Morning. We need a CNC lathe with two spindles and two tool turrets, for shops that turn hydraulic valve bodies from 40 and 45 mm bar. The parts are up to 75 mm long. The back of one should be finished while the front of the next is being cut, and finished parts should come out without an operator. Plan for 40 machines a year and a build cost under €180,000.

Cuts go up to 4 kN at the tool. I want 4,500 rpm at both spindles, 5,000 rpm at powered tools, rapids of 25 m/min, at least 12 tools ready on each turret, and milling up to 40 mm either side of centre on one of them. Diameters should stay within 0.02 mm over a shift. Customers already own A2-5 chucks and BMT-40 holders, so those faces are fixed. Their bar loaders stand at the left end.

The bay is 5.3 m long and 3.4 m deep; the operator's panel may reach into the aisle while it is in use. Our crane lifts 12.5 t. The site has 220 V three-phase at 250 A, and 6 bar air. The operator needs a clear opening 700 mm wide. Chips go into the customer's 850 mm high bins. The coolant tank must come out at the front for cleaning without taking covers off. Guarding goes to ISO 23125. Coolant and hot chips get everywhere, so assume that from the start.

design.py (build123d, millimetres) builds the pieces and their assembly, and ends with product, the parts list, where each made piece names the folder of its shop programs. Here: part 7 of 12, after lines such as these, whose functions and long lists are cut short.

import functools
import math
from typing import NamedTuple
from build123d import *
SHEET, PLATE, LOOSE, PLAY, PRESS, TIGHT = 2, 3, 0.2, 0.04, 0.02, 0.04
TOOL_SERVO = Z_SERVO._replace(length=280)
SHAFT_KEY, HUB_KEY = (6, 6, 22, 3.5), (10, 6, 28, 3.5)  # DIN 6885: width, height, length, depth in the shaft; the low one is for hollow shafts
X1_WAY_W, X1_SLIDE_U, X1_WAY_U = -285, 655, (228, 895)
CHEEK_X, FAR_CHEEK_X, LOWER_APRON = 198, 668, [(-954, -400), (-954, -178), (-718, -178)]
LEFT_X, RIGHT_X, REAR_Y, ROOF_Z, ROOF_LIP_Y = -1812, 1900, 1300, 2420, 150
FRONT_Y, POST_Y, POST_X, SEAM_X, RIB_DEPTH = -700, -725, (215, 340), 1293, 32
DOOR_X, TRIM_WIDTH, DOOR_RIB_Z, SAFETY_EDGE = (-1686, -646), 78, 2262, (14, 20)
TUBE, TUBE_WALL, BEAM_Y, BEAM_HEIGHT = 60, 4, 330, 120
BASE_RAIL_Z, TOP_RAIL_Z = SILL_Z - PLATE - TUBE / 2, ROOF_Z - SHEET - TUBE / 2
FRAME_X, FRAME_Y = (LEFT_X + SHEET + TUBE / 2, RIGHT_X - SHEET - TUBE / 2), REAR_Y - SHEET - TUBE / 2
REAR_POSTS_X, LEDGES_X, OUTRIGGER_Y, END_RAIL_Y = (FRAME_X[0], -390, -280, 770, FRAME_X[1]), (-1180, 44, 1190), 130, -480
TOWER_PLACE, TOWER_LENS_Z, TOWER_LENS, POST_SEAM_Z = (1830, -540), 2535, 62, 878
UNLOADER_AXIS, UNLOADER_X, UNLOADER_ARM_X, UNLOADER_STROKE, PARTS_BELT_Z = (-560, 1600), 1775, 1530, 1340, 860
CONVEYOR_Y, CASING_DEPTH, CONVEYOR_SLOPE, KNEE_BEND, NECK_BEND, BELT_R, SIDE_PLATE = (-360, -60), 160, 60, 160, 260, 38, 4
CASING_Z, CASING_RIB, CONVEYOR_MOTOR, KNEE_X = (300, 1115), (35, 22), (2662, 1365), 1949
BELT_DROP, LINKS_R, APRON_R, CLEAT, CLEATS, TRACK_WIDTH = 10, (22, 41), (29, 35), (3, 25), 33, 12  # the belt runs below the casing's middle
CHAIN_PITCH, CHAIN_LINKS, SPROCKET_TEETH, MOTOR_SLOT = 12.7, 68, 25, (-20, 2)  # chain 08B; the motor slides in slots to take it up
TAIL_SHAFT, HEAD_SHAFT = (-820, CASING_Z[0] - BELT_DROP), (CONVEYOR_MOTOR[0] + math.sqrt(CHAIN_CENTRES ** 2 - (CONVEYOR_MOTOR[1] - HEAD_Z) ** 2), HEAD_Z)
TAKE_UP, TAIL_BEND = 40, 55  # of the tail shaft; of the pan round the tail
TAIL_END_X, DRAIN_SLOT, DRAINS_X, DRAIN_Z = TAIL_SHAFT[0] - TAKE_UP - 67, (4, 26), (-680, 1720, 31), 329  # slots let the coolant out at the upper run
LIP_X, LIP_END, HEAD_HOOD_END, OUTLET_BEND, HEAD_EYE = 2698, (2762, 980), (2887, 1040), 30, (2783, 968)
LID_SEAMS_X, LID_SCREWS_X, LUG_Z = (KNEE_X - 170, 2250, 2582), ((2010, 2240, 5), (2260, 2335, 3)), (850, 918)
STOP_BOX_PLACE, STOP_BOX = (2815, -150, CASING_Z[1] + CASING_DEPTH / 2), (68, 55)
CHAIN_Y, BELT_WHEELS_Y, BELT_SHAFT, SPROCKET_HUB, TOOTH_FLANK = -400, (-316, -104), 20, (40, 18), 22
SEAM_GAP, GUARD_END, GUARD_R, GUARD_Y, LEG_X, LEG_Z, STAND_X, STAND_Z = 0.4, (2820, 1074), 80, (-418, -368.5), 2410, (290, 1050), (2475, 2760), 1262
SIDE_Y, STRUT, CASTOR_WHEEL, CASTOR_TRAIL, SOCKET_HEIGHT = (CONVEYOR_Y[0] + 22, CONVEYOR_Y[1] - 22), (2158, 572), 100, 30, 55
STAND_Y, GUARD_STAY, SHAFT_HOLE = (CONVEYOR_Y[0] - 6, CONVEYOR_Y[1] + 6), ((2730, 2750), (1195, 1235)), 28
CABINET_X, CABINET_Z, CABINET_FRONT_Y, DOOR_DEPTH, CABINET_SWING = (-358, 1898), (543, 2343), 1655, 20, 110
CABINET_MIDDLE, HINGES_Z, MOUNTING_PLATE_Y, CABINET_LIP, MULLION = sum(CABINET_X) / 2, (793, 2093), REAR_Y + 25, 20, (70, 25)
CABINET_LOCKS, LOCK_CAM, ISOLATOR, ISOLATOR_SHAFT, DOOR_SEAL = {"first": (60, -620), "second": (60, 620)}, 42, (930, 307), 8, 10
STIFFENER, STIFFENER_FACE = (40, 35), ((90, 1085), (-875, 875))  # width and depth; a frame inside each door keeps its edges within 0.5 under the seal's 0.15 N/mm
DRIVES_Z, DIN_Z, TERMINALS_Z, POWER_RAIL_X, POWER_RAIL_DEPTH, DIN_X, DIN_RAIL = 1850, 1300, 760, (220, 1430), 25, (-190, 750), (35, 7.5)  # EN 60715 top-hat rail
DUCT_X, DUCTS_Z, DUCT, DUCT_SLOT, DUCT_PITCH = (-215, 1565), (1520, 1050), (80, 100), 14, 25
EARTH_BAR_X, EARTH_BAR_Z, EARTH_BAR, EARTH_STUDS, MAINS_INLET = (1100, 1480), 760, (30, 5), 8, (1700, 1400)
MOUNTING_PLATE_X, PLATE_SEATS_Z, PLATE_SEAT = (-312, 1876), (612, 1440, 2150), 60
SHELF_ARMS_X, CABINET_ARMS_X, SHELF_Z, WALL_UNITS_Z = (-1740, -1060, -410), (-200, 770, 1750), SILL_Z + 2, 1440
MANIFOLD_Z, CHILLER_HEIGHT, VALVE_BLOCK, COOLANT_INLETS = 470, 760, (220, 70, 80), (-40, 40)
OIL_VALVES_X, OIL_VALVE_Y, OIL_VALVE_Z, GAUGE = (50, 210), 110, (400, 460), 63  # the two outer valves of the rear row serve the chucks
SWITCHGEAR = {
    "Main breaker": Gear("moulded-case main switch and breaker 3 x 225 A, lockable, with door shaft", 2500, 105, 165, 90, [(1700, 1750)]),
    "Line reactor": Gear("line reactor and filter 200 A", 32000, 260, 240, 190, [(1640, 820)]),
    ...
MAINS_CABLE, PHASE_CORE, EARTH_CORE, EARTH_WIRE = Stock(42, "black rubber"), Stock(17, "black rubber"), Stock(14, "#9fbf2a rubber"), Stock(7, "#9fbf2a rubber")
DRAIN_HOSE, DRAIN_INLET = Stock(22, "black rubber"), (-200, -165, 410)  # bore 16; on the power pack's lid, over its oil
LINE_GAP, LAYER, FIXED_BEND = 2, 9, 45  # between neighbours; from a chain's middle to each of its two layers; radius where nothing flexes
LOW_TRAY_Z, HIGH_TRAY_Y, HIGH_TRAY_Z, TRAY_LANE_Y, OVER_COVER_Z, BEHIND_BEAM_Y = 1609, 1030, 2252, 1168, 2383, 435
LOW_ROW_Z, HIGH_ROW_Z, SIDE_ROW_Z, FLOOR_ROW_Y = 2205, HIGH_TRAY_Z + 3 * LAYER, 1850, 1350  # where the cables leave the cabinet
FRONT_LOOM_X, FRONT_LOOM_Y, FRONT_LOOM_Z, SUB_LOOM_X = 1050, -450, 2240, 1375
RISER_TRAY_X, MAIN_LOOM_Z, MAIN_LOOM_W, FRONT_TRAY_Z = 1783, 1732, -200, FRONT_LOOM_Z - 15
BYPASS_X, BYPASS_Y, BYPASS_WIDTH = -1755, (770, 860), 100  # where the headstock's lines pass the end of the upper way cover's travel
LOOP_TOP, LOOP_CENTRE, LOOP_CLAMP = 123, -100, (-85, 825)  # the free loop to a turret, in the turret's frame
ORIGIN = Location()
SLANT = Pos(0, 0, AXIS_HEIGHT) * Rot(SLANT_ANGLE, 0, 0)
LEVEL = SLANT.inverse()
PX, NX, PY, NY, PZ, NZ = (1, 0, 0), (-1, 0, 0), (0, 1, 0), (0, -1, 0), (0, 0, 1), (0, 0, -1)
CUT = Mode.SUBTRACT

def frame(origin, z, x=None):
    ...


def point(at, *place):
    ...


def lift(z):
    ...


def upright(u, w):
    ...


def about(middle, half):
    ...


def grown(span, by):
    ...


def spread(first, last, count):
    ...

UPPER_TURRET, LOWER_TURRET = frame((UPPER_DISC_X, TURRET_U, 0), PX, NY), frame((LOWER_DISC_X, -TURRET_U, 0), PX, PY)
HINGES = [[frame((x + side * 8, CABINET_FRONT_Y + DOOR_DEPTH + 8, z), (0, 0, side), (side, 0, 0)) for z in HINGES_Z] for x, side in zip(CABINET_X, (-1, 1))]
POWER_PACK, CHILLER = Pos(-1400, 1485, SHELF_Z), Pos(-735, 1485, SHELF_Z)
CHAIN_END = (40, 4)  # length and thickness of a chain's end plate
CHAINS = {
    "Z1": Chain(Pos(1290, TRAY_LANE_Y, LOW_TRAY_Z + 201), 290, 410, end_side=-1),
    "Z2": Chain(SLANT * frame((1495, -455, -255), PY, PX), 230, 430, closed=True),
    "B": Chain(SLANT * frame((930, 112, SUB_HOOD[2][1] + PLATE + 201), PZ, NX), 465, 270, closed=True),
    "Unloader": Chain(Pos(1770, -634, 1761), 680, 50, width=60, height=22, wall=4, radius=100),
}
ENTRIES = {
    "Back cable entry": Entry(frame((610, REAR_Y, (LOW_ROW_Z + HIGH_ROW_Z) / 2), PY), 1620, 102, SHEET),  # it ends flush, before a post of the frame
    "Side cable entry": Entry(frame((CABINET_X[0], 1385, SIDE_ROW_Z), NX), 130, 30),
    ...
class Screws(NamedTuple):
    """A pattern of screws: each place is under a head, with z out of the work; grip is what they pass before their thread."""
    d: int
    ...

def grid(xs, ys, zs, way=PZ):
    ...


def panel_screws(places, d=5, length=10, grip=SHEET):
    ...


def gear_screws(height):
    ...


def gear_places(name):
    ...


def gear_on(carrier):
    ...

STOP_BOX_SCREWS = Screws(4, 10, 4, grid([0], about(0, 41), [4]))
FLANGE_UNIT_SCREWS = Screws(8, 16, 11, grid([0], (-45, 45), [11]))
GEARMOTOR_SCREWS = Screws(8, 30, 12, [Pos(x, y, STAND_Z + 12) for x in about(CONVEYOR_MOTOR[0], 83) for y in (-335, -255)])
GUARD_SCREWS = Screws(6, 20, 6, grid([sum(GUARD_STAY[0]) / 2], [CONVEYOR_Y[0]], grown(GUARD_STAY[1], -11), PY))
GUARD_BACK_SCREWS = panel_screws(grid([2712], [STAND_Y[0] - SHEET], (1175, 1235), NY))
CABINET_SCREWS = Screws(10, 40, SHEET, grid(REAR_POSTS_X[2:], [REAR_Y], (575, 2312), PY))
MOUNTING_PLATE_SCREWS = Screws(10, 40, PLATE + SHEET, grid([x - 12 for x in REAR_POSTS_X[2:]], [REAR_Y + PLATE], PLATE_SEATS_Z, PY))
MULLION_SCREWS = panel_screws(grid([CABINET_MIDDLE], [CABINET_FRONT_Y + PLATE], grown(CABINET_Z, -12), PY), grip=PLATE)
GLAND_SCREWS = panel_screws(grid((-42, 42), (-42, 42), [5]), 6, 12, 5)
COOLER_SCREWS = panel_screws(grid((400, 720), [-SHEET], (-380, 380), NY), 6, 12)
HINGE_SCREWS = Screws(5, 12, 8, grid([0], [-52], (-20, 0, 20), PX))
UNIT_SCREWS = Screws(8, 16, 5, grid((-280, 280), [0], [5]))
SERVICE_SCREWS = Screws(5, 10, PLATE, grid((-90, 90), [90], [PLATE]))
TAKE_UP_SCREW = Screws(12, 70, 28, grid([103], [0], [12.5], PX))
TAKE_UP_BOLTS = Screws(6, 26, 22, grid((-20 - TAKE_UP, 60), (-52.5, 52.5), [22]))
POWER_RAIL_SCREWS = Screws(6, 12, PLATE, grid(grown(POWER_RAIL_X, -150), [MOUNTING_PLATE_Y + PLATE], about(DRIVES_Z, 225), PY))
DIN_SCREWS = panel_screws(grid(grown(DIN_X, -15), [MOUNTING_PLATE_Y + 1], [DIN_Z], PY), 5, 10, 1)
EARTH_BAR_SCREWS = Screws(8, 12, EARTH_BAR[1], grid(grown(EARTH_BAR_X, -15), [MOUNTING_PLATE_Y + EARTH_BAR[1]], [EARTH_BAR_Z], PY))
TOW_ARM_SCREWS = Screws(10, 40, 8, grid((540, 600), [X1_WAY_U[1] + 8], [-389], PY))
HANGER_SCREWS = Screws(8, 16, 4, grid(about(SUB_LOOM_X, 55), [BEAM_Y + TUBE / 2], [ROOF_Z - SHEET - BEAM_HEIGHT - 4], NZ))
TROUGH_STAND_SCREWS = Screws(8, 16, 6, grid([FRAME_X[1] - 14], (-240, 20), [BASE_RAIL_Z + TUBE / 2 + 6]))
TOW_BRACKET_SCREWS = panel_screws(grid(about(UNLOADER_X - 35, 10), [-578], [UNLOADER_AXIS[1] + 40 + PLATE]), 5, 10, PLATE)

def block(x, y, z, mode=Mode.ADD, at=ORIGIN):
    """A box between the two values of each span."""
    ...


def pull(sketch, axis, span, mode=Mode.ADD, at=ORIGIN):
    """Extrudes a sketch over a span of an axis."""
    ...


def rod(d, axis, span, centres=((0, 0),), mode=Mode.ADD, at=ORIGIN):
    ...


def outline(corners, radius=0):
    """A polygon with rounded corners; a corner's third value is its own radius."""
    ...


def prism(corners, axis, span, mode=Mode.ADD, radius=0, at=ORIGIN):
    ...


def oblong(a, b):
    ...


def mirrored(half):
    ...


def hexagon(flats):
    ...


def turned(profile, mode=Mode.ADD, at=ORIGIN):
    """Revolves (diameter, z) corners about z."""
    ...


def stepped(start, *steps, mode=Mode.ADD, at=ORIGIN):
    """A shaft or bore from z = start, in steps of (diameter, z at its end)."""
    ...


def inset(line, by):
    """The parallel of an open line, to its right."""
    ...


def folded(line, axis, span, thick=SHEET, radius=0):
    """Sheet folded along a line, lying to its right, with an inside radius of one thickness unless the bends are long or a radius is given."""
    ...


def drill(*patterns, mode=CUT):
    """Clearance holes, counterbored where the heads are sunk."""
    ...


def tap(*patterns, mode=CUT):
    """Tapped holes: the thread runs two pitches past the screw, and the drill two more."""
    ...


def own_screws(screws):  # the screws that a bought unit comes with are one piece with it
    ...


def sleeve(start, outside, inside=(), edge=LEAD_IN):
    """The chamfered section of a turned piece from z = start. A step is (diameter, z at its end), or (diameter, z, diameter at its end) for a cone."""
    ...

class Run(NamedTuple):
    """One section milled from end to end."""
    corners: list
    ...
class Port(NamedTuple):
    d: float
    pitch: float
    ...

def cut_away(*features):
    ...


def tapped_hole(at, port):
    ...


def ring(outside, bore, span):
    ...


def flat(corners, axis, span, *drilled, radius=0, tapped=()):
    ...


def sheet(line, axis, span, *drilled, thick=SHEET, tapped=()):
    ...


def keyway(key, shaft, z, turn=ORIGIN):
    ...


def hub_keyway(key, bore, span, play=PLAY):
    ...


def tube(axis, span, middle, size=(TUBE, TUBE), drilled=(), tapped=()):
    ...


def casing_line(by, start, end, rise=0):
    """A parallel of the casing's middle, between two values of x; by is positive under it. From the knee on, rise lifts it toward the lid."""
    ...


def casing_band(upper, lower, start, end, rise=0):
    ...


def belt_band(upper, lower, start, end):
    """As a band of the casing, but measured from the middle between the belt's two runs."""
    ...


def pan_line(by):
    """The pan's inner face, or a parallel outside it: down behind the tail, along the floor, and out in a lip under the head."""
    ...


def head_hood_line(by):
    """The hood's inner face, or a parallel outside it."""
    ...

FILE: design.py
def lid_screws(k, edges=grown(CONVEYOR_Y, -11)):
    """Along both edges of the lower (0) or the upper (1) lid, on the incline."""
    slope = math.radians(CONVEYOR_SLOPE)
    tops = [casing_line(-CASING_DEPTH / 2, x, x + 1)[0] for x in spread(*LID_SCREWS_X[k])]
    return panel_screws([frame((x, y, z), (-math.sin(slope), 0, math.cos(slope))) for x, z, _ in tops for y in edges], grip=PLATE)


def flange_unit_places(shaft):
    return [frame((shaft[0], y, shaft[1]), way, PX) for y, way in zip(SIDE_Y, (NY, PY))]

def make_conveyor_side():
    span, (width, height) = (SIDE_Y[0], SIDE_Y[0] + SIDE_PLATE), DRAIN_SLOT
    top = casing_line(PLATE - CASING_DEPTH / 2, TAIL_END_X, LID_SEAMS_X[2])[1:-1]
    with BuildPart() as side:
        prism([*pan_line(0), (HEAD_EYE[0] - 12, HEAD_EYE[1] - 26, 12), (HEAD_EYE[0] + 28, HEAD_EYE[1] - 10, 12), (HEAD_EYE[0] + 20, HEAD_EYE[1] + 30), *head_hood_line(0)[:0:-1], *top[::-1]], "Y", span)
        rod(SHAFT_HOLE, "Y", span, [HEAD_SHAFT], CUT)
        rod(16, "Y", span, [HEAD_EYE], CUT)
        prism(oblong((TAIL_SHAFT[0] - TAKE_UP - 12, TAIL_SHAFT[0] + SHAFT_HOLE / 2), about(TAIL_SHAFT[1], 12)), "Y", span, CUT, 10)
        block(about(0, width / 2), span, about(DRAIN_Z, height / 2), CUT, [Pos(x, 0) for x in spread(*DRAINS_X)])
        tap(FLANGE_UNIT_SCREWS.at(flange_unit_places(HEAD_SHAFT)[0]), TAKE_UP_BOLTS.at(flange_unit_places(TAIL_SHAFT)[0]))
    return side.part


def make_conveyor_pan():
    return flat([*pan_line(PLATE), *reversed(pan_line(0))], "Y", CONVEYOR_Y)


def make_conveyor_lid(k):
    """Screwed on, so that a jam can be cleared."""
    return flat(casing_band(-CASING_DEPTH / 2, PLATE - CASING_DEPTH / 2, *grown(LID_SEAMS_X[k:k + 2], -0.5)), "Y", grown(CONVEYOR_Y, -1), lid_screws(k))


def make_lid_flange():
    width = SIDE_Y[0] - CONVEYOR_Y[0]
    return flat(casing_band(PLATE - CASING_DEPTH / 2, 2 * PLATE - CASING_DEPTH / 2, *LID_SEAMS_X[::2]), "Y", (0, width), tapped=[lid_screws(k, [width / 2]) for k in range(2)])


def make_head_hood():
    """It shuts the head from above and from the end; the chips leave between it and the pan's lip."""
    return flat([*head_hood_line(0), *reversed(head_hood_line(PLATE))], "Y", CONVEYOR_Y, tapped=[STOP_BOX_SCREWS.at(Pos(*STOP_BOX_PLACE))])


def make_stop_box():
    size, height = STOP_BOX
    with BuildPart() as case:
        prism(oblong(*[about(0, size / 2)] * 2), "Z", (0, height), radius=6)
        prism(oblong((-8, 8), about(0, 48)), "Z", (0, STOP_BOX_SCREWS.grip), radius=6)
        rod(22, "Z", (height - 25, height), mode=CUT)
        own_screws(STOP_BOX_SCREWS)
    return case.part


def make_lifting_lug():
    def spot(z, by):
        slope = math.radians(CONVEYOR_SLOPE)
        return KNEE_X + (z - CASING_Z[0]) / math.tan(slope) + by / math.sin(slope), z

    with BuildPart() as lug:
        prism([spot(z, by) for z, by in zip((LUG_Z[0], *LUG_Z, LUG_Z[1]), (PLATE - CASING_DEPTH / 2, 20, 20, PLATE - CASING_DEPTH / 2))], "Y", (0, 6), radius=5)
        rod(22, "Y", (0, 6), [spot(sum(LUG_Z) / 2, -14)], CUT)
    return lug.part


def make_casing_rib():
    return flat(casing_band(-CASING_RIB[0], PLATE - CASING_RIB[0], LID_SEAMS_X[0], STAND_X[1] - 10), "Y", (0, CASING_RIB[1]))


def make_knee_track():
    """It holds the carrying run down through the knee."""
    face = -LINKS_R[1] - 1
    return flat(belt_band(face - PLATE, face, LID_SEAMS_X[0], LID_SEAMS_X[1]), "Y", (0, CASING_RIB[1]))


def make_carrying_track():
    """The carrying run slides on its upper edge, and its lower edge holds the return run down through the knee."""
    half = LINKS_R[0] - LOOSE
    band = belt_band(-half, half - 1, TAIL_SHAFT[0] + BELT_R + 10, HEAD_SHAFT[0] - BELT_R - 10)
    return flat([(x, z, radius or 15) for x, z, radius in band], "Y", (0, TRACK_WIDTH))


def make_return_track():
    face = LINKS_R[1] + LOOSE
    return flat(belt_band(face, face + 2 * PLATE, TAIL_SHAFT[0] + 80, LID_SEAMS_X[2]), "Y", (0, CASING_RIB[1]))


def make_conveyor_belt():
    """The apron with its cleats, and at each edge a chain with two rows of link plates that a wheel's teeth run between."""
    def loop(r):
        with BuildSketch() as section:
            add(outline(belt_band(-r, r, TAIL_SHAFT[0], HEAD_SHAFT[0])))
            with Locations(TAIL_SHAFT, HEAD_SHAFT):
                Circle(r)
        return section.sketch

    half, (thick, height) = BELT_WHEEL.width / 2 + 3, CLEAT
    face, tips = loop(APRON_R[1]).wire(), loop(APRON_R[1] + height).wire()
    with BuildPart() as belt:
        pull(loop(APRON_R[1]) - loop(APRON_R[0]), "Y", grown(BELT_WHEELS_Y, -half))
        for wheel in BELT_WHEELS_Y:
            pull(loop(LINKS_R[1]) - loop(BELT_R), "Y", about(wheel, half))
            for y in about(wheel, half):
                pull(loop(LINKS_R[1]) - loop(LINKS_R[0]), "Y", about(y, 2))
        feet = [face @ ((k + 0.5) / CLEATS) for k in range(CLEATS)]
        for foot, out in [(foot, (tips.closest_points(foot)[0] - foot).normalized()) for foot in feet]:
            along = out.cross(Vector(PZ)) * thick / 2
            prism([tuple(foot + out * up + along * side)[:2] for up, side in ((-1, 1), (height, 1), (height, -1), (-1, -1))], "Y", grown(BELT_WHEELS_Y, -half - 4))
    return belt.part


def shaft_frame(place):
    """z along a shaft of the conveyor, to the rear."""
    return frame((place[0], 0, place[1]), PY, PX)


HEAD_SHAFT_SECTION = sleeve(CHAIN_Y - 8, [(BELT_SHAFT + TIGHT, SIDE_Y[1] + 26)])  # the tail has the same shaft
HEAD_KEYWAYS = [keyway(SHAFT_KEY, BELT_SHAFT, y) for y in (CHAIN_Y + SPROCKET_HUB[1] / 2, *BELT_WHEELS_Y)]


def make_belt_shaft(section, keyways=()):
    with BuildPart() as shaft:
        turned(section)
        if keyways:
            cut_away(*keyways)
    return shaft.part


def make_flange_unit():
    with BuildPart() as unit:
        prism([(32, 0, 28), (0, 72, 10), (-32, 0, 28), (0, -72, 10)], "Z", (0, FLANGE_UNIT_SCREWS.grip))
        rod(52, "Z", (0, 25))
        rod(32 + 2 * PLAY, "Z", (0, 25), mode=CUT)
        drill(FLANGE_UNIT_SCREWS)
    return unit.part


def make_take_up_unit():  # it is one piece with its frame, as set
    with BuildPart() as unit:
        prism(oblong((-35 - TAKE_UP, 75), (-60, 60)), "Z", (0, 22), radius=4)
        block((-35 - TAKE_UP, 55), (-45, 45), (0, 22), CUT)
        block((-35 - TAKE_UP, 55), (-3.5, 3.5), (6.5, 18.5), at=[Pos(0, y) for y in (-41.5, 41.5)])
        prism(oblong((-33, 33), (-44.5, 44.5)), "Z", (2, 23), radius=4)
        rod(32 + 2 * PLAY, "Z", (0, 25), mode=CUT)
        own_screws(TAKE_UP_SCREW)
        own_screws(TAKE_UP_BOLTS)
    return unit.part


def make_flange_unit_insert():
    return ring(32, BELT_SHAFT, (0, 25))


class Sprocket(NamedTuple):
    teeth: int
    pitch: float
    roller: float
    width: float
    outside: float
    hub: float

    @property
    def radius(self):
        return self.pitch / math.sin(math.pi / self.teeth) / 2

    @property
    def seat(self):
        return self.roller / 2 + 0.15

    @property
    def span(self):
        return -self.width / 2, self.width / 2 + self.hub

    @property
    def section(self):
        return sleeve(self.span[0], [(self.outside, self.width / 2), *[(SPROCKET_HUB[0], self.span[1])] * bool(self.hub)], [(BELT_SHAFT, self.span[1])])

    @property
    def keyway(self):
        return hub_keyway(SHAFT_KEY, BELT_SHAFT, self.span)


HEAD_SPROCKET = Sprocket(SPROCKET_TEETH, CHAIN_PITCH, 8.51, 7, 107, SPROCKET_HUB[1])  # chain 08B; the motor has as many teeth, so the belt runs at 2.3 m/min
BELT_WHEEL = Sprocket(6, 31.75, 19.05, 18, 2 * BELT_R - PLAY, 0)  # chain 20B; a plate wheel, since the link plates pass 13.4 from its axis


def make_sprocket(wheel):
    flank = math.radians(TOOTH_FLANK)
    root, mouth = wheel.radius - wheel.seat / math.sin(flank), wheel.outside / 2 + 1
    half = (mouth - root) * math.tan(flank)
    with BuildPart() as sprocket:
        turned(wheel.section)
        cut_away(wheel.keyway, *[Run([(mouth, -half), (mouth, half), (root, 0, wheel.seat)], "Z", about(0, wheel.width / 2), Rot(0, 0, 360 * k / wheel.teeth)) for k in range(wheel.teeth)])
    return sprocket.part


def make_drive_chain():
    with BuildPart() as chain:
        for by, half, mode in ((3, 6, Mode.ADD), (PLAY, 4, CUT), (-9, 6, CUT)):
            with BuildSketch(mode=Mode.PRIVATE) as loop:
                SlotCenterPoint([(a + b) / 2 for a, b in zip(CONVEYOR_MOTOR, HEAD_SHAFT)], HEAD_SHAFT, HEAD_SPROCKET.outside + 2 * by)
            pull(loop.sketch, "Y", about(CHAIN_Y, half), mode)
    return chain.part


def make_motor_stand():
    front, back = STAND_Y
    with BuildPart() as stand:
        folded([(front, CASING_Z[1]), (front, STAND_Z), (back, STAND_Z), (back, CASING_Z[1])], "X", STAND_X, 6)
        prism(oblong((STAND_X[0] + 22, STAND_X[1] - 60), (1135, 1226)), "Y", (front, back), CUT, 6)
        for place in GEARMOTOR_SCREWS.places:
            with BuildSketch() as slide:
                SlotCenterToCenter(MOTOR_SLOT[1] - MOTOR_SLOT[0], GEARMOTOR_SCREWS.clearance)
            pull(slide.sketch, "Z", (-GEARMOTOR_SCREWS.length, 0), CUT, place * Pos(sum(MOTOR_SLOT) / 2, 0))
        drill(GUARD_SCREWS)
        tap(GUARD_BACK_SCREWS)
    return stand.part


def make_conveyor_motor_case():
    x, z = CONVEYOR_MOTOR
    along = frame((x, CONVEYOR_Y[0], z), PY, PX)
    with BuildPart() as case:
        stepped(0, (146, 120), (160, 135), (124, 290), (138, 350), at=along)
        block((60, 70), (-2, 2), (140, 285), at=[along * Rot(0, 0, 22.5 * k) for k in range(16)])
        block(about(x, 93), (-352, -238), (STAND_Z, STAND_Z + GEARMOTOR_SCREWS.grip))
        block(about(x, 50), (-345, -245), (STAND_Z, z))
        for y in (-348, -295, -242):  # ribs of the foot
            prism([(x - 88, STAND_Z + 12), (x + 88, STAND_Z + 12), (x + 66, z), (x - 66, z)], "Y", about(y, 3))
        block((-150, -60), (-40, 40), (150, 240), at=along * Rot(0, 0, 18))  # terminal box
        rod(BELT_SHAFT + TIGHT + 2 * PLAY, "Z", (0, 80), mode=CUT, at=along)
        drill(GEARMOTOR_SCREWS)
    return case.part


def make_conveyor_motor_shaft():
    """Its sprocket runs between friction discs. It slips at 45 N m, 1.4 kN at the belt; a full belt takes 25."""
    along, end = frame((CONVEYOR_MOTOR[0], CHAIN_Y, CONVEYOR_MOTOR[1]), PY), HEAD_SPROCKET.span[1]
    with BuildPart() as shaft:
        add(along * make_sprocket(HEAD_SPROCKET))
        stepped(-12, (45, end - 7), at=along)  # the torque limiter
        prism(hexagon(41), "Z", (end - 7, end), at=along)  # its setting nut
        rod(BELT_SHAFT + TIGHT, "Y", (CHAIN_Y, CONVEYOR_Y[0] + 80 - PLAY), [CONVEYOR_MOTOR])
    return shaft.part


def guard_outline(r, span, mode=Mode.ADD):
    with BuildSketch() as section:
        SlotCenterPoint([(a + b) / 2 for a, b in zip(CONVEYOR_MOTOR, GUARD_END)], GUARD_END, 2 * r)
    pull(section.sketch, "Y", span, mode)


def make_chain_guard():
    with BuildPart() as guard:
        guard_outline(GUARD_R, (GUARD_Y[0], GUARD_Y[0] + SHEET))
    return guard.part


def make_guard_rim():
    with BuildPart() as rim:
        guard_outline(GUARD_R, (GUARD_Y[0] + SHEET, GUARD_Y[1]))
        guard_outline(GUARD_R - SHEET, GUARD_Y, CUT)
        upper, lower = (Vector(x, 0, z) for x, z in (CONVEYOR_MOTOR, GUARD_END))
        block(GUARD_Y, (0, -2 * GUARD_R), about(0, SEAM_GAP / 2), CUT, frame((upper + lower) / 2, tuple((upper - lower).normalized()), PY))
    return rim.part


def make_guard_stay():
    return flat(oblong(*GUARD_STAY), "Y", (GUARD_Y[0] + SHEET, STAND_Y[0]), tapped=[GUARD_SCREWS])


def make_guard_back():
    span = (STAND_Y[0] - SHEET, STAND_Y[0])
    with BuildPart() as back:
        guard_outline(GUARD_R, span)
        rod(SHAFT_HOLE, "Y", span, [HEAD_SHAFT], CUT)
        prism(oblong(grown([CONVEYOR_MOTOR[0] + end for end in MOTOR_SLOT], SHAFT_HOLE / 2), (CONVEYOR_MOTOR[1] - SHAFT_HOLE / 2, CONVEYOR_MOTOR[1] + 2 * GUARD_R)), "Y", span, CUT, 12)  # the motor's face covers it
        prism(oblong(*[grown(side, 2) for side in GUARD_STAY]), "Y", span, CUT, 2)
        drill(GUARD_BACK_SCREWS)
    return back.part


def make_conveyor_leg():
    return tube("Z", (LEG_Z[0] + SOCKET_HEIGHT, LEG_Z[1]), (LEG_X, 0), (50, 40))


def make_leg_strut():
    return tube("X", (STRUT[0] - 22, LEG_X - 25), (0, STRUT[1]), (40, 50))


def make_leg_tie():
    return tube("Y", CONVEYOR_Y, (LEG_X, 420), (40, 40))


def make_leg_pad():
    return flat(oblong((-20, 20), (-20, 20)), "Y", (0, SIDE_Y[0] - CONVEYOR_Y[0]))


CASTOR_THREAD = tapped_hole(frame((0, 0, LEG_Z[0]), NZ), Port(20, 2.5, 60))


def make_castor_socket():
    with BuildPart() as socket:
        block((-30, 30), (-30, 30), (LEG_Z[0], LEG_Z[0] + SOCKET_HEIGHT))
        cut_away(CASTOR_THREAD)
    return socket.part


def make_castor():
    with BuildPart() as fork:
        rod(20, "Z", (160, LEG_Z[0] + 50))
        prism(hexagon(30), "Z", (LEG_Z[0] - 18, LEG_Z[0]))
        prism(oblong((-65, 65), (-50, 50)), "Z", (152, 160), radius=10)
        rod(70, "Z", (130, 152))
        prism([(-35, 130), (35, 130), (-12, 38, 8), (-48, 38, 8)], "X", (-27, 27))
        block((-22, 22), (-60, 60), (0, 122), CUT)
        rod(12, "X", (-34, 34), [(-CASTOR_TRAIL, CASTOR_WHEEL / 2)])
        block((-60, -27), (-45, -20), (78, 84))  # brake pedal
        turned([(0, -20), (CASTOR_WHEEL, -20, 8), (CASTOR_WHEEL, 20, 8), (0, 20)], at=frame((0, -CASTOR_TRAIL, CASTOR_WHEEL / 2), PX))  # its wheel is one piece with it
    return fork.part


# ================================================================ cabinet and services
def make_cabinet_shell():
    (left, right), back, front = CABINET_X, REAR_Y - SHEET, CABINET_FRONT_Y
    with BuildPart() as shell:
        folded([(right - CABINET_LIP, front), (right, front), (right, back), (left, back), (left, front), (left + CABINET_LIP, front)], "Z", grown(CABINET_Z, -SHEET))
        for side in ("Back", "Side"):
            entry_opening(f"{side} cable entry")
        drill(CABINET_SCREWS, MOUNTING_PLATE_SCREWS)
        tap(*[HINGE_SCREWS.at(*pair) for pair in HINGES])
    return shell.part


def cabinet_end(line):
    """Lid or floor: its front edge is folded to a lip for the doors' seals, between those of the shell."""
    folded(line, "X", CABINET_X)
    for x in CABINET_X:
        block(about(x, CABINET_LIP + 0.5), (CABINET_FRONT_Y - 2 * SHEET - 1, CABINET_FRONT_Y), CABINET_Z, CUT)
    tap(MULLION_SCREWS)


def make_cabinet_lid():
    top = CABINET_Z[1]
    with BuildPart() as lid:
        cabinet_end([(REAR_Y - SHEET, top), (CABINET_FRONT_Y, top), (CABINET_FRONT_Y, top - CABINET_LIP)])
        rod(63.5, "Z", (top - SHEET, top), [MAINS_INLET], CUT)
        tap(GLAND_SCREWS.at(Pos(*MAINS_INLET, top)))
    return lid.part


def make_cabinet_floor():
    low = CABINET_Z[0]
    with BuildPart() as floor:
        cabinet_end([(CABINET_FRONT_Y, low + CABINET_LIP), (CABINET_FRONT_Y, low), (REAR_Y - SHEET, low)])
        entry_opening("Floor cable entry")
    return floor.part


def make_cabinet_mullion():
    """Screwed onto the lips of floor and lid, once the mounting plate is in."""
    (left, right), back, face = about(CABINET_MIDDLE, MULLION[0] / 2), CABINET_FRONT_Y - MULLION[1], CABINET_FRONT_Y + PLATE
    with BuildPart() as mullion:
        folded([(left, back), (left, face), (right, face), (right, back)], "Z", grown(CABINET_Z, -SHEET), PLATE)
        for x in (left, right):
            block(about(x, 2 * PLATE + 1), (back, face), about(0, CABINET_LIP + 1), CUT, [lift(z) for z in CABINET_Z])
        drill(MULLION_SCREWS)
    return mullion.part


def make_mounting_plate():
    """It stands on the cabinet's floor, over the frame's arms. Three folds stiffen it, and are bolted through the cabinet's back to the frame's posts."""
    face, foot = MOUNTING_PLATE_Y - PLATE, CABINET_Z[0] + SHEET
    seats = [corner for low, high in (about(z, PLATE_SEAT / 2) for z in PLATE_SEATS_Z) for corner in ((face, low), (REAR_Y, low), (REAR_Y, high), (face, high))]
    with BuildPart() as plate:
        folded([(REAR_Y + 30, foot), (REAR_Y, foot), *seats[2:-1]], "X", MOUNTING_PLATE_X, PLATE)
        stepped(0, (24, PLATE), mode=CUT, at=CABINET_SCREWS.places)
        drill(MOUNTING_PLATE_SCREWS)
        tap(*gear_on("Mounting plate"), POWER_RAIL_SCREWS, DIN_SCREWS, EARTH_BAR_SCREWS)
    return plate.part


def make_switchgear(name):
    """Its back on z = 0, its terminals in the upper and lower face."""
    gear = SWITCHGEAR[name]
    half, shoulder = gear.height / 2, 0.7 * gear.depth
    with BuildPart() as unit:
        prism(mirrored([(half, 0), (half, shoulder), (0.7 * half, shoulder), (0.7 * half, gear.depth)]), "X", about(0, gear.width / 2))
        if gear.on == "DIN rail":
            block(about(0, gear.width / 2), about(0, DIN_RAIL[0] / 2), (0, DIN_RAIL[1]), CUT)
        else:
            block((-15, 15), about(0, half + 20), (0, PLATE))
            own_screws(gear_screws(gear.height))
        if gear.on == "Power rail":
            block(about(0, gear.width / 2 - 15), (-3, 3), (gear.depth - 4, gear.depth), CUT, [Pos(0, y) for y in spread(-110, 10, 9)])  # air slots
        if name == "Main breaker":
            rod(60, "Z", (gear.depth, gear.depth + 30))
            block(*[about(0, ISOLATOR_SHAFT / 2)] * 2, (gear.depth, CABINET_FRONT_Y + 9 - MOUNTING_PLATE_Y))
    return unit.part


def make_power_rail():
    """The drives plug into it: it carries their DC link, control power, bus and earth from its supply module."""
    module = gear_places("Supply module")[0] * make_switchgear("Supply module")
    with BuildPart() as rail:
        block(POWER_RAIL_X, (MOUNTING_PLATE_Y, MOUNTING_PLATE_Y + POWER_RAIL_DEPTH), about(DRIVES_Z, 212))
        block(POWER_RAIL_X, (MOUNTING_PLATE_Y, MOUNTING_PLATE_Y + PLATE), about(DRIVES_Z, 236))
        add(module)
        own_screws(POWER_RAIL_SCREWS)
        tap(*gear_on("Power rail"))
    return rail.part


def make_din_rail():
    brim, height = DIN_RAIL[0] / 2, DIN_RAIL[1]
    section = mirrored([(brim - 4, 0), (brim - 4, height - 1), (brim, height - 1), (brim, height), (brim - 5, height), (brim - 5, 1)])
    return flat([(MOUNTING_PLATE_Y + y, DIN_Z + z) for z, y in section], "X", DIN_X, DIN_SCREWS)


def make_wiring_duct():
    (width, depth), (first, last) = DUCT, (int(x / DUCT_PITCH) for x in DUCT_X)
    with BuildPart() as duct:
        block(DUCT_X, (0, depth), about(0, width / 2))
        block(DUCT_X, (2, depth - 2), about(0, width / 2 - 2), CUT)
        block(about(0, DUCT_SLOT / 2), (2, depth - 6), about(0, width), CUT, [Pos(DUCT_PITCH * k, 0) for k in range(first, last + 1)])
    return duct.part


def earth_stud(k):
    return spread(*grown(EARTH_BAR_X, -50), EARTH_STUDS)[k], MOUNTING_PLATE_Y + EARTH_BAR[1], EARTH_BAR_Z


def make_earth_bar():
    with BuildPart() as bar:
        block(EARTH_BAR_X, (MOUNTING_PLATE_Y, MOUNTING_PLATE_Y + EARTH_BAR[1]), about(EARTH_BAR_Z, EARTH_BAR[0] / 2))
        own_screws(EARTH_BAR_SCREWS)
        for k in range(EARTH_STUDS):
            block((-11, 11), (-12, 12), (0, 26), at=frame(earth_stud(k), PY))
            prism(hexagon(13), "Z", (26, 32), at=frame(earth_stud(k), PY))
    return bar.part


def make_earth_stud():
    """The lug's barrel points along x."""
    with BuildPart() as stud:
        stepped(0, (24, 2), (12, 6), (6, 16))
        block((0, 14), (-4, 4), (3, 4.5))
        rod(9, "X", (12, 26), [(0, 7)])
        prism(hexagon(10), "Z", (6, 11))
    return stud.part


def make_mains_gland():
    with BuildPart() as gland:
        prism(oblong((-52, 52), (-52, 52)), "Z", (0, GLAND_SCREWS.grip), radius=8)
        turned([(0, 0), (63, 0), (63, 29), (68, 29), (68, 45), (54, 55), (0, 55)])
        prism(hexagon(70), "Z", (0, 15))
        rod(MAINS_CABLE.d, "Z", (0, 55), mode=CUT)
        own_screws(GLAND_SCREWS)
    return gland.part


CABINET_LEAF = ((6, CABINET_X[1] - CABINET_MIDDLE), about(0, (CABINET_Z[1] - CABINET_Z[0]) / 2))


def make_cabinet_door(cooled):
    (inner, outer), (low, high), rim = *CABINET_LEAF, PLATE - DOOR_DEPTH
    with BuildPart() as door:
        folded([(inner, rim), (inner, 0), (outer, 0), (outer, -DOOR_DEPTH)], "Z", grown((low, high), -2 * SHEET - 1))
        folded([(rim, high), (0, high), (0, low), (rim, low)], "X", grown((inner, outer), -2 * SHEET - 1))
        rod(22, "Y", (-SHEET, 0), [*CABINET_LOCKS.values()] + ([] if cooled else [ISOLATOR]), CUT)
        if cooled:
            rod(200, "Y", (-SHEET, 0), [(560, z) for z in (-230, 230)], CUT)
            drill(COOLER_SCREWS)
    return door.part


def make_door_stiffener():
    """A tray with a window, welded to the door by its rim; with the door's skin each side is a channel."""
    ((left, right), (low, high)), (width, depth) = STIFFENER_FACE, STIFFENER
    back = -SHEET - depth
    with BuildPart() as stiffener:
        folded([(right, -SHEET), (right, back), (left, back), (left, -SHEET)], "Z", grown((low, high), -2 * SHEET - 1))
        folded([(-SHEET, low), (back, low), (back, high), (-SHEET, high)], "X", grown((left, right), -2 * SHEET - 1))
        prism(oblong(*[grown(side, -width) for side in STIFFENER_FACE]), "Y", (back, back + SHEET), CUT, 40)
    return stiffener.part


def make_door_seal():
    """A hollow profile, drawn 2 into the lips and the mullion that squeeze it."""
    span = (-SHEET - DOOR_DEPTH, -SHEET)
    with BuildPart() as gasket:
        prism(oblong(*[grown(side, -7) for side in CABINET_LEAF]), "Y", span, radius=30)
        prism(oblong(*[grown(side, -7 - DOOR_SEAL) for side in CABINET_LEAF]), "Y", span, CUT, 30 - DOOR_SEAL)
        block((0, MULLION[0] / 2), (span[0], span[0] + PLATE), CABINET_LEAF[1], CUT)
    return gasket.part


def make_hinge_leaf():
    with BuildPart() as leaf:
        block((-8, 0), (-65, 0), (-30, 30))
        rod(16, "Z", (-30, 30))
        prism([(4, 8), (4, -6), (-16, -6), (-16, -8), (-40, -8), (-40, 8)], "Z", (30 + PLAY, 55), at=Rot(0, 0, -CABINET_SWING))  # the open door lies on this lug
        rod(36, "Z", (-12, 12), mode=CUT)
        rod(8, "Z", (-30, 40))
        own_screws(HINGE_SCREWS)
    return leaf.part


def make_hinge_wing():
    with BuildPart() as wing:
        block((-55, -9), (-8, 0), (-30, 30))
        block((-9, 0), (-8, 0), about(0, 12 - PLAY))
        rod(16, "Z", about(0, 12 - PLAY))
        rod(8 + 2 * PLAY, "Z", (-12, 12), mode=CUT)
    return wing.part


def make_cabinet_lock():
    with BuildPart() as housing:
        stepped(-20, (22, 0), (30, 6))
        rod(14 + 2 * PLAY, "Z", (-20, 6), mode=CUT)
    return housing.part


def make_lock_cam():
    """A square key turns it behind the mullion; its ramps draw the door onto the seal."""
    face = -DOOR_DEPTH - MULLION[1] - PLAY
    with BuildPart() as cam:
        stepped(face, (18, -20 - PLAY), (14, -4))
        block((-4, 4), (-4, 4), (-4, 5))
        prism(oblong((-LOCK_CAM, 10), (-12, 12)), "Z", (face - 5, face), radius=5)
        for side in (-1, 1):
            prism([(2 * side, face), (12 * side, face), (12 * side, face - 3)], "X", (-LOCK_CAM, -15), CUT)
    return cam.part


def make_isolator_handle():
    with BuildPart() as handle:
        stepped(-20, (22, 0), (75, 8))
        block((-6, 6), (-41, 41), (8, 28))
        block((-11, 11), about(0, ISOLATOR_SHAFT / 2 + 0.2), (-20, -10), CUT)
    return handle.part


def make_cabinet_cooler():
    with BuildPart() as cooler:
        prism(oblong((380, 740), (-400, 400)), "Y", (0, 70), radius=10)
        block((420, 700), (64, 70), (-4, 4), CUT, [Pos(0, 0, side * z) for z in spread(160, 320, 9) for side in (-1, 1)])
        tap(COOLER_SCREWS)
    return cooler.part


def make_service_shelf():
    return flat(oblong(grown(SHELF_ARMS_X[::2], TUBE / 2), (REAR_Y + 5, CABINET_FRONT_Y)), "Z", (SHELF_Z - 5, SHELF_Z), radius=10, tapped=[UNIT_SCREWS.at(POWER_PACK, CHILLER)])


def make_power_pack():
    """Each chuck's pressure is set at a reducing valve of its own, read on a gauge, and watched by a pressure switch."""
    top, valve = OIL_VALVE_Z[1], about(OIL_VALVE_Y, 50)
    with BuildPart() as pack:
        block((-295, 295), (-165, 165), (0, 5))
        prism(oblong((-260, 260), (-165, 165)), "Z", (5, 385), radius=12)
        stepped(385, (200, 400), (130, 470), (175, 720), at=Pos(-130, 0))  # pump and motor
        block((-170, -90), (-140, -80), (560, 650))  # terminal box
        block((20, 240), (-60, 60), (385, MANIFOLD_Z))
        block((-22, 22), (-50, 50), OIL_VALVE_Z, at=grid(spread(*OIL_VALVES_X, 4), about(0, OIL_VALVE_Y), [0])[1:])  # NG6 valves: two chucks, two brakes, two turret locks, swing
        block((-20, 20), valve, (top, top + 40), at=[Pos(x, 0) for x in OIL_VALVES_X])  # reducing valves
        rod(32, "Y", (valve[1], valve[1] + 22), [(x, top + 20) for x in OIL_VALVES_X])  # their knobs
        rod(27, "Z", (top + 40, top + 100), [(x, valve[0] + 20) for x in OIL_VALVES_X])  # pressure switches
        for x, foot in ((OIL_VALVES_X[0], top + 40), (OIL_VALVES_X[1], top + 40), (spread(*OIL_VALVES_X, 4)[1] + 12, top)):  # gauges: each chuck's and the system's
            rod(12, "Z", (foot, top + 70), [(x, valve[1] - 20)])
            rod(GAUGE, "Y", about(valve[1] - 20, 14), [(x, top + 90)])
        block((-15, 15), (-150, -60), (385, 440))  # junction box of the valves and pressure switches
        stepped(385, (60, 440), at=Pos(-220, 125))  # filler and breather
        block(about(DRAIN_INLET[0], 20), (DRAIN_INLET[1], DRAIN_INLET[1] + 45), (385, DRAIN_INLET[2] + 20))  # leak oil inlet
        drill(UNIT_SCREWS)
    return pack.part


def make_spindle_chiller():
    with BuildPart() as chiller:
        block((-295, 295), (-165, 165), (0, 5))
        prism(oblong((-240, 240), (-165, 165)), "Z", (5, CHILLER_HEIGHT), radius=12)
        block((-190, 190), (159, 165), (-5, 5), CUT, [Pos(0, 0, z) for z in spread(120, 520, 17)])
        rod(250, "Z", (CHILLER_HEIGHT - 10, CHILLER_HEIGHT), [(0, 25)], CUT)
        drill(UNIT_SCREWS)
    return chiller.part


def make_lubricator():
    with BuildPart() as unit:
        block((-105, 105), (-110, 105), (0, PLATE))
        prism(oblong((-75, 75), (-130, 10)), "Z", (PLATE, 135), radius=14)
        block((-80, 80), (10, 75), (PLATE, 140))
        own_screws(SERVICE_SCREWS)
    return unit.part


def make_air_unit():
    with BuildPart() as unit:
        block((-105, 105), (0, 105), (0, PLATE))
        block((-90, 90), (10, 60), (PLATE, 70))
        block((-75, 75), (60, 100), (PLATE, 130))  # valves for door, unloader and gripper
        rod(45, "Y", (-100, 10), [(x, 40) for x in (0, 60)])
        rod(14, "Y", (-30, 10), [(-60, 40)])  # plug for the shop's air
        rod(42, "Z", (70, 88), [(x, 35) for x in (0, -55)])  # gauges: the machine's air and the door's
        rod(30, "Z", (130, 175), [(-21, 80)])  # the door's regulator
        own_screws(SERVICE_SCREWS)
    return unit.part


def make_coolant_manifold():
    """A pump feeds each half from behind; its four valves serve the turrets, the sub spindle and the headstock wall."""
    length, height, depth = VALVE_BLOCK
    with BuildPart() as manifold:
        block((-105, 105), (0, 105), (0, PLATE))
        block(about(0, length / 2), about(0, height / 2), (0, depth))
        block((-18, 18), (-22, 22), (depth, depth + 60), at=[Pos(x, 0) for x in spread(-81, 81, 4)])
        own_screws(SERVICE_SCREWS)
    return manifold.part


# ================================================================ chains, trays and entries
def chain_band(chain, height):
    outer, inner = chain.radius + height / 2, chain.radius - height / 2
    return [(-chain.lying, -outer), (outer, -outer, outer - 0.01), (outer, outer, outer - 0.01), (-chain.free, outer),
            (-chain.free, inner), (inner, inner, inner - 0.01), (inner, -inner, inner - 0.01), (-chain.lying, -inner)]


def make_drag_chain(chain):
    pitch = math.pi * chain.radius / 9
    links = [*[Pos(-pitch * (k + 0.5), 0, z) for run, z in ((chain.lying, -chain.radius), (chain.free, chain.radius)) for k in range(int((run - CHAIN_END[0]) / pitch))],
             *[Rot(0, 20 * k + 10, 0) * Pos(0, 0, chain.radius) for k in range(9)]]
    room = about(0, chain.width / 2 - chain.wall)
    with BuildPart() as carrier:
        prism(chain_band(chain, chain.height), "Y", about(0, chain.width / 2))
        prism(chain_band(chain, chain.height - 2 * chain.wall), "Y", room, CUT)
        block((-1, 1), (-2, 2), about(0, chain.height), CUT, [link * Pos(0, y) for link in links for y in about(0, chain.width / 2)])
        if chain.closed:
            block((-1, 1), about(0, chain.width), (-2, 2), CUT, [link * Pos(0, 0, z) for link in links for z in about(0, chain.height / 2)])
        else:
            block(about(0, 0.33 * pitch), room, about(0, chain.height), CUT, links)
        rod(6, "Z", (chain.floor - 8, chain.floor), [tuple(place.position)[:2] for place in chain.bolts(False).places])
    return carrier.part


def make_chain_end(chain):
    length, thick = CHAIN_END
    with BuildPart() as plate:
        block((0, length), about(0, chain.width / 2), (PLAY - thick, 0))
        rod(6, "Z", (0, 8), [(length / 2, y) for y in about(0, chain.width / 4)])
    return plate.part


def chain_bolts(name, free, within=ORIGIN):
    return CHAINS[name].bolts(free).at(within.inverse() * CHAINS[name].at)


def make_low_tray():
    """It carries the pipes along the bed, and is the Z1 chain's trough."""
    front, back = TRAY_LANE_Y - CHAINS["Z1"].width / 2 - 4, FRAME_Y - TUBE / 2
    return sheet([(front, LOW_TRAY_Z + 35), (front, LOW_TRAY_Z), (back, LOW_TRAY_Z)], "X", (FRAME_X[0] - 20, 1690), thick=PLATE, tapped=[chain_bolts("Z1", False)])


def make_high_tray():
    return sheet([(HIGH_TRAY_Y, HIGH_TRAY_Z - 30), (HIGH_TRAY_Y, HIGH_TRAY_Z), (FRAME_Y - TUBE / 2, HIGH_TRAY_Z)], "X", (REAR_POSTS_X[1] - 20, RISER_TRAY_X - PLATE), thick=PLATE)

def make_riser_tray():
    """Between the right end's rails: the long axes' cables are tied to its inner face, the lower slide's to its outer."""
    low, high = grown((BASE_RAIL_Z, TOP_RAIL_Z), -TUBE / 2)
    with BuildPart() as tray:
        folded([(FRAME_X[1], low), (RISER_TRAY_X - PLATE, low), (RISER_TRAY_X - PLATE, high), (FRAME_X[1], high)], "Y", (950, 1230), PLATE)
        for y, z in ((1060, LOW_ROW_Z - 20), (TRAY_LANE_Y, LOW_TRAY_Z - 30)):
            prism(oblong(about(y, 48), about(z, 45)), "X", about(RISER_TRAY_X, 2 * PLATE), CUT, 10)
        block(about(RISER_TRAY_X, 2 * PLATE), (-3, 3), (-10, 10), CUT, grid([0], spread(965, 1215, 6), spread(760, 2080, 5)))  # for the ties
    return tray.part


def make_headstock_tray():
    """From the rear post round the upper way cover's end, past the front post, and down the slant to the main spindle's union."""
    level, (y, z), (left, right) = MAIN_LOOM_Z - 12, upright(-100, MAIN_LOOM_W - 12), about(BYPASS_X, BYPASS_WIDTH / 2)
    with BuildPart() as tray:
        folded([(y, z), (y + level - z, level), (FRAME_Y + 20, level)], "X", (left, -1610), PLATE)
        for beside in ((0, BYPASS_Y[0] - 100), (FRAME_Y - TUBE / 2 - 5, REAR_Y)):
            block((left, FRAME_X[0] + TUBE / 2), beside, (0, ROOF_Z), CUT)
        prism(oblong((right, 0), BYPASS_Y), "Z", about(level, 5), CUT, 10)
    return tray.part


def make_service_tray():
    """On the rear panel, with a slot where each cable drops to its unit."""
    floor, front, span = SIDE_ROW_Z - 5.5 - SHEET, REAR_Y + 155, (-1745, CABINET_X[0] - 60)
    with BuildPart() as tray:
        folded([(front, floor + 40), (front, floor), (REAR_Y, floor), (REAR_Y, floor + 40)], "X", span)
        for _, (x, y) in crossings(lift(floor - FIXED_BEND), span, (REAR_Y, front)):
            prism(oblong((x - 15, x + FIXED_BEND + 10), about(y, 11)), "Z", about(floor, SHEET), CUT, 8)
    return tray.part


def roof_ramp(by):
    """From the high tray over the upper way cover's edge, as (y, z); by is the height over the trays."""
    return [(990, HIGH_TRAY_Z + by), (830, OVER_COVER_Z - 2 * LAYER + by)]


def make_roof_tray():
    (foot, low), (crest, high) = roof_ramp(-2 * PLATE)
    with BuildPart() as tray:
        folded([(BEAM_Y + TUBE, high + 2 * PLATE), (crest - 15, high + 2 * PLATE), (foot - 7, low), (HIGH_TRAY_Y, low)], "X", (FRONT_LOOM_X - 60, SUB_LOOM_X + 70), PLATE)
        for x in (FRONT_LOOM_X, SUB_LOOM_X):
            prism(oblong(about(x, 90), (BEAM_Y, 500)), "Z", about(OVER_COVER_Z, 40), CUT, 10)
    return tray.part


def make_front_tray():
    """Hung between the front panel's ribs; where the lines lie it is open at both ends."""
    (left, right), hung = grown((POST_X[1], SEAM_X - 2), -2 * PLATE), FRONT_LOOM_Y + 60
    with BuildPart() as tray:
        folded([(left, DOOR_RIB_Z + 25), (left, FRONT_TRAY_Z), (right, FRONT_TRAY_Z), (right, DOOR_RIB_Z + 25)], "Y", (TOWER_PLACE[1] - 15, hung + 80), PLATE)
        for end in (left, right):
            prism(oblong(about(end, 20), (FRONT_Y, hung)), "Z", (FRONT_TRAY_Z - PLATE, ROOF_Z), CUT, 6)
    return tray.part


def make_tow_arm():
    """From the upper saddle's back to the Z1 chain's free end."""
    chain, seat, left, right = CHAINS["Z1"], X1_WAY_U[1], 515, 625
    end, _, top = point(chain.at, CHAIN_END[0] - chain.free, 0, chain.end_seat)
    knee = upright(seat, -335)
    with BuildPart() as arm:
        folded([upright(seat, -408), knee, (knee[0] + top - knee[1], top), (TRAY_LANE_Y + 60, top)], "X", (left, end), 8, 12)
        prism(oblong((right, end + 30), (800, TRAY_LANE_Y - 60)), "Z", (1700, top + 1), CUT, 15)
        drill(TOW_ARM_SCREWS.at(SLANT))
        tap(chain_bolts("Z1", True))
    return arm.part


def make_tow_duct():
    """From the lower saddle's cheek to the Z2 chain's free end; its roof keeps the chips off the lines."""
    chain = CHAINS["Z2"]
    end, u, w = point(LEVEL * chain.at, CHAIN_END[0] - chain.free, 0, chain.end_seat)
    return sheet([(u - 130, LOWER_APRON[1][1]), (u + PLATE, LOWER_APRON[1][1]), (u + PLATE, w - 60)], "X", (FAR_CHEEK_X + SHEET, end), thick=PLATE, tapped=[chain_bolts("Z2", True, SLANT)])


def lower_trough_corner():
    chain = CHAINS["Z2"]
    return point(LEVEL * chain.at, -chain.lying, chain.width / 2 + PLATE, chain.floor)


def make_lower_trough():
    x, u, w = lower_trough_corner()
    return sheet([(u, w + 140), (u, w), (u + 400, w)], "X", (x, RIGHT_X - 5), thick=PLATE, tapped=[chain_bolts("Z2", False, SLANT)])


def make_trough_stand():
    (_, u, w), foot, face = lower_trough_corner(), BASE_RAIL_Z + TUBE / 2, RIGHT_X - 5
    low, high = upright(u - 40, w - PLATE), upright(u + 400, w - PLATE)
    with BuildPart() as stand:
        folded([(face, high[1]), (face, foot), (FRAME_X[1] - TUBE / 2, foot)], "Y", (low[0], high[0]), 6, 12)
        prism([low, high, (low[0], high[1])], "X", about(face, 10), CUT)
        drill(TROUGH_STAND_SCREWS)
    return stand.part


def make_hood_trough():
    chain = CHAINS["B"]
    x, u, w = point(LEVEL * chain.at, 0, 0, chain.floor)
    low, high = about(u, chain.width / 2 + PLATE)
    return sheet([(low, w + 45), (low, w), (high, w)], "X", (x - 30, x + chain.lying), thick=PLATE, tapped=[chain_bolts("B", False, SLANT)])


def hanger_line():
    """The upper face of the B chain's hanger, as (y, z)."""
    _, u, w = point(LEVEL * CHAINS["B"].at, 0, 0, CHAINS["B"].end_seat + 4)
    tip, top = upright(u - 55, w), ROOF_Z - SHEET - BEAM_HEIGHT
    return [tip, (tip[0] + top - tip[1], top), (BEAM_Y + TUBE - 5, top)]


def make_chain_hanger():
    chain = CHAINS["B"]
    x, u, w = point(LEVEL * chain.at, CHAIN_END[0] - chain.free, 0, chain.end_seat)
    with BuildPart() as hanger:
        folded(hanger_line(), "X", (x, SUB_LOOM_X + 72), 4)
        prism(oblong((x - 30, SUB_LOOM_X - 72), (u + 65, 1200)), "Z", (0, w + 20), CUT, 15, SLANT)
        drill(HANGER_SCREWS)
        tap(chain_bolts("B", True))
    return hanger.part


def make_hanger_rib():
    tip, knee, _ = hanger_line()
    line = [(tip[0] + 20, tip[1] + 20), knee, (BEAM_Y - 1, knee[1])]
    return flat([*line, *[(*corner, 10) for corner in inset(line, -50)[::-1]]], "X", about(SUB_LOOM_X, 2))


def make_unloader_trough():
    chain = CHAINS["Unloader"]
    x, y, z = point(chain.at, -chain.lying, chain.width / 2, chain.floor)
    back = FRONT_Y + RIB_DEPTH + SHEET
    return sheet([(back, z + 45), (back, z), (y + 2, z), (y + 2, z + 18)], "X", (x, RIGHT_X - SHEET - 0.5), tapped=[chain_bolts("Unloader", False)])


def make_tow_bracket():
    chain, foot = CHAINS["Unloader"], UNLOADER_AXIS[1] + 40 + PLATE
    x, y, z = point(chain.at, -chain.free, chain.width / 2, chain.end_seat + PLATE)
    return sheet([(y - chain.width, z), (y + 10, z), (y + 10, foot), (y + 38, foot)], "X", (x, x + CHAIN_END[0]), TOW_BRACKET_SCREWS, thick=PLATE, tapped=[chain_bolts("Unloader", True)])


def line_holes(at, x, y, span, play=0.0):
    """A hole for each line that crosses an oblong in the plane z = 0 of a place."""
    for d, centre in crossings(at, x, y):
        rod(d + play, "Z", span, [centre], CUT)


def entry_opening(name, within=ORIGIN):
    at, length, width, _ = ENTRIES[name]
    prism(oblong(about(0, length / 2), about(0, width / 2)), "Z", (-SHEET, 0), CUT, 5, within.inverse() * at)


def make_cable_entry(name):
    at, length, width, depth = ENTRIES[name]
    neck = about(0, length / 2 + 0.2), about(0, width / 2 + 0.2)
    with BuildPart() as entry:
        prism(oblong(*neck), "Z", (-depth, 0), radius=5)
        prism(oblong(*[grown(side, 8) for side in neck]), "Z", (0, 8), radius=10)
        line_holes(at, *neck, (-depth, 8))
    return entry.part


def make_line_clamp(name):
    """A split block, with z along the lines and its foot toward -y."""
    at, span, foot, reach = CLAMPS[name]
    with BuildPart() as clamp:
        prism(oblong(span, (-foot, 26)), "Z", (-10, 10), radius=3)
        line_holes(at, span, (-foot, 26), (-10, 10))
        if reach:
            block((-14, 14), (-foot, 8 - foot), (0, reach + math.copysign(14, reach)))
            own_screws(clamp_screw(name))
    return clamp.part


def clamp_screw(name):
    _, _, foot, reach = CLAMPS[name]
    return Screws(8, 20, 8, grid([0], [8 - foot], [reach], PY))


CLAMPS = {  # place, span across the lines, depth of the foot, and the way along the lines to its screw if it isn't welded on
    "Upper saddle clamp": (SLANT * frame((785, 375, -235), NY, PX), (-50, 50), 125, 0),
    "Lower saddle clamp": (SLANT * frame((760, -385, -255), NY, PX), (FAR_CHEEK_X + SHEET - 760, 50), 26, 0),
    "Upper turret clamp": (SLANT * UPPER_TURRET * frame((LOOP_CLAMP[0], -LOOP_TOP, LOOP_CLAMP[1]), PX, PZ), (-50, 50), LOOP_TOP - TOOL_SERVO.square / 2, -LOOP_CLAMP[0]),
    "Lower turret clamp": (SLANT * LOWER_TURRET * frame((LOOP_CLAMP[0], LOOP_TOP, LOOP_CLAMP[1]), NX, PZ), (-50, 50), LOOP_TOP - TOOL_SERVO.square / 2, LOOP_CLAMP[0]),
}


# ================================================================ circuits
class Corner(NamedTuple):
    body: str
    spot: Vector
    radius: float
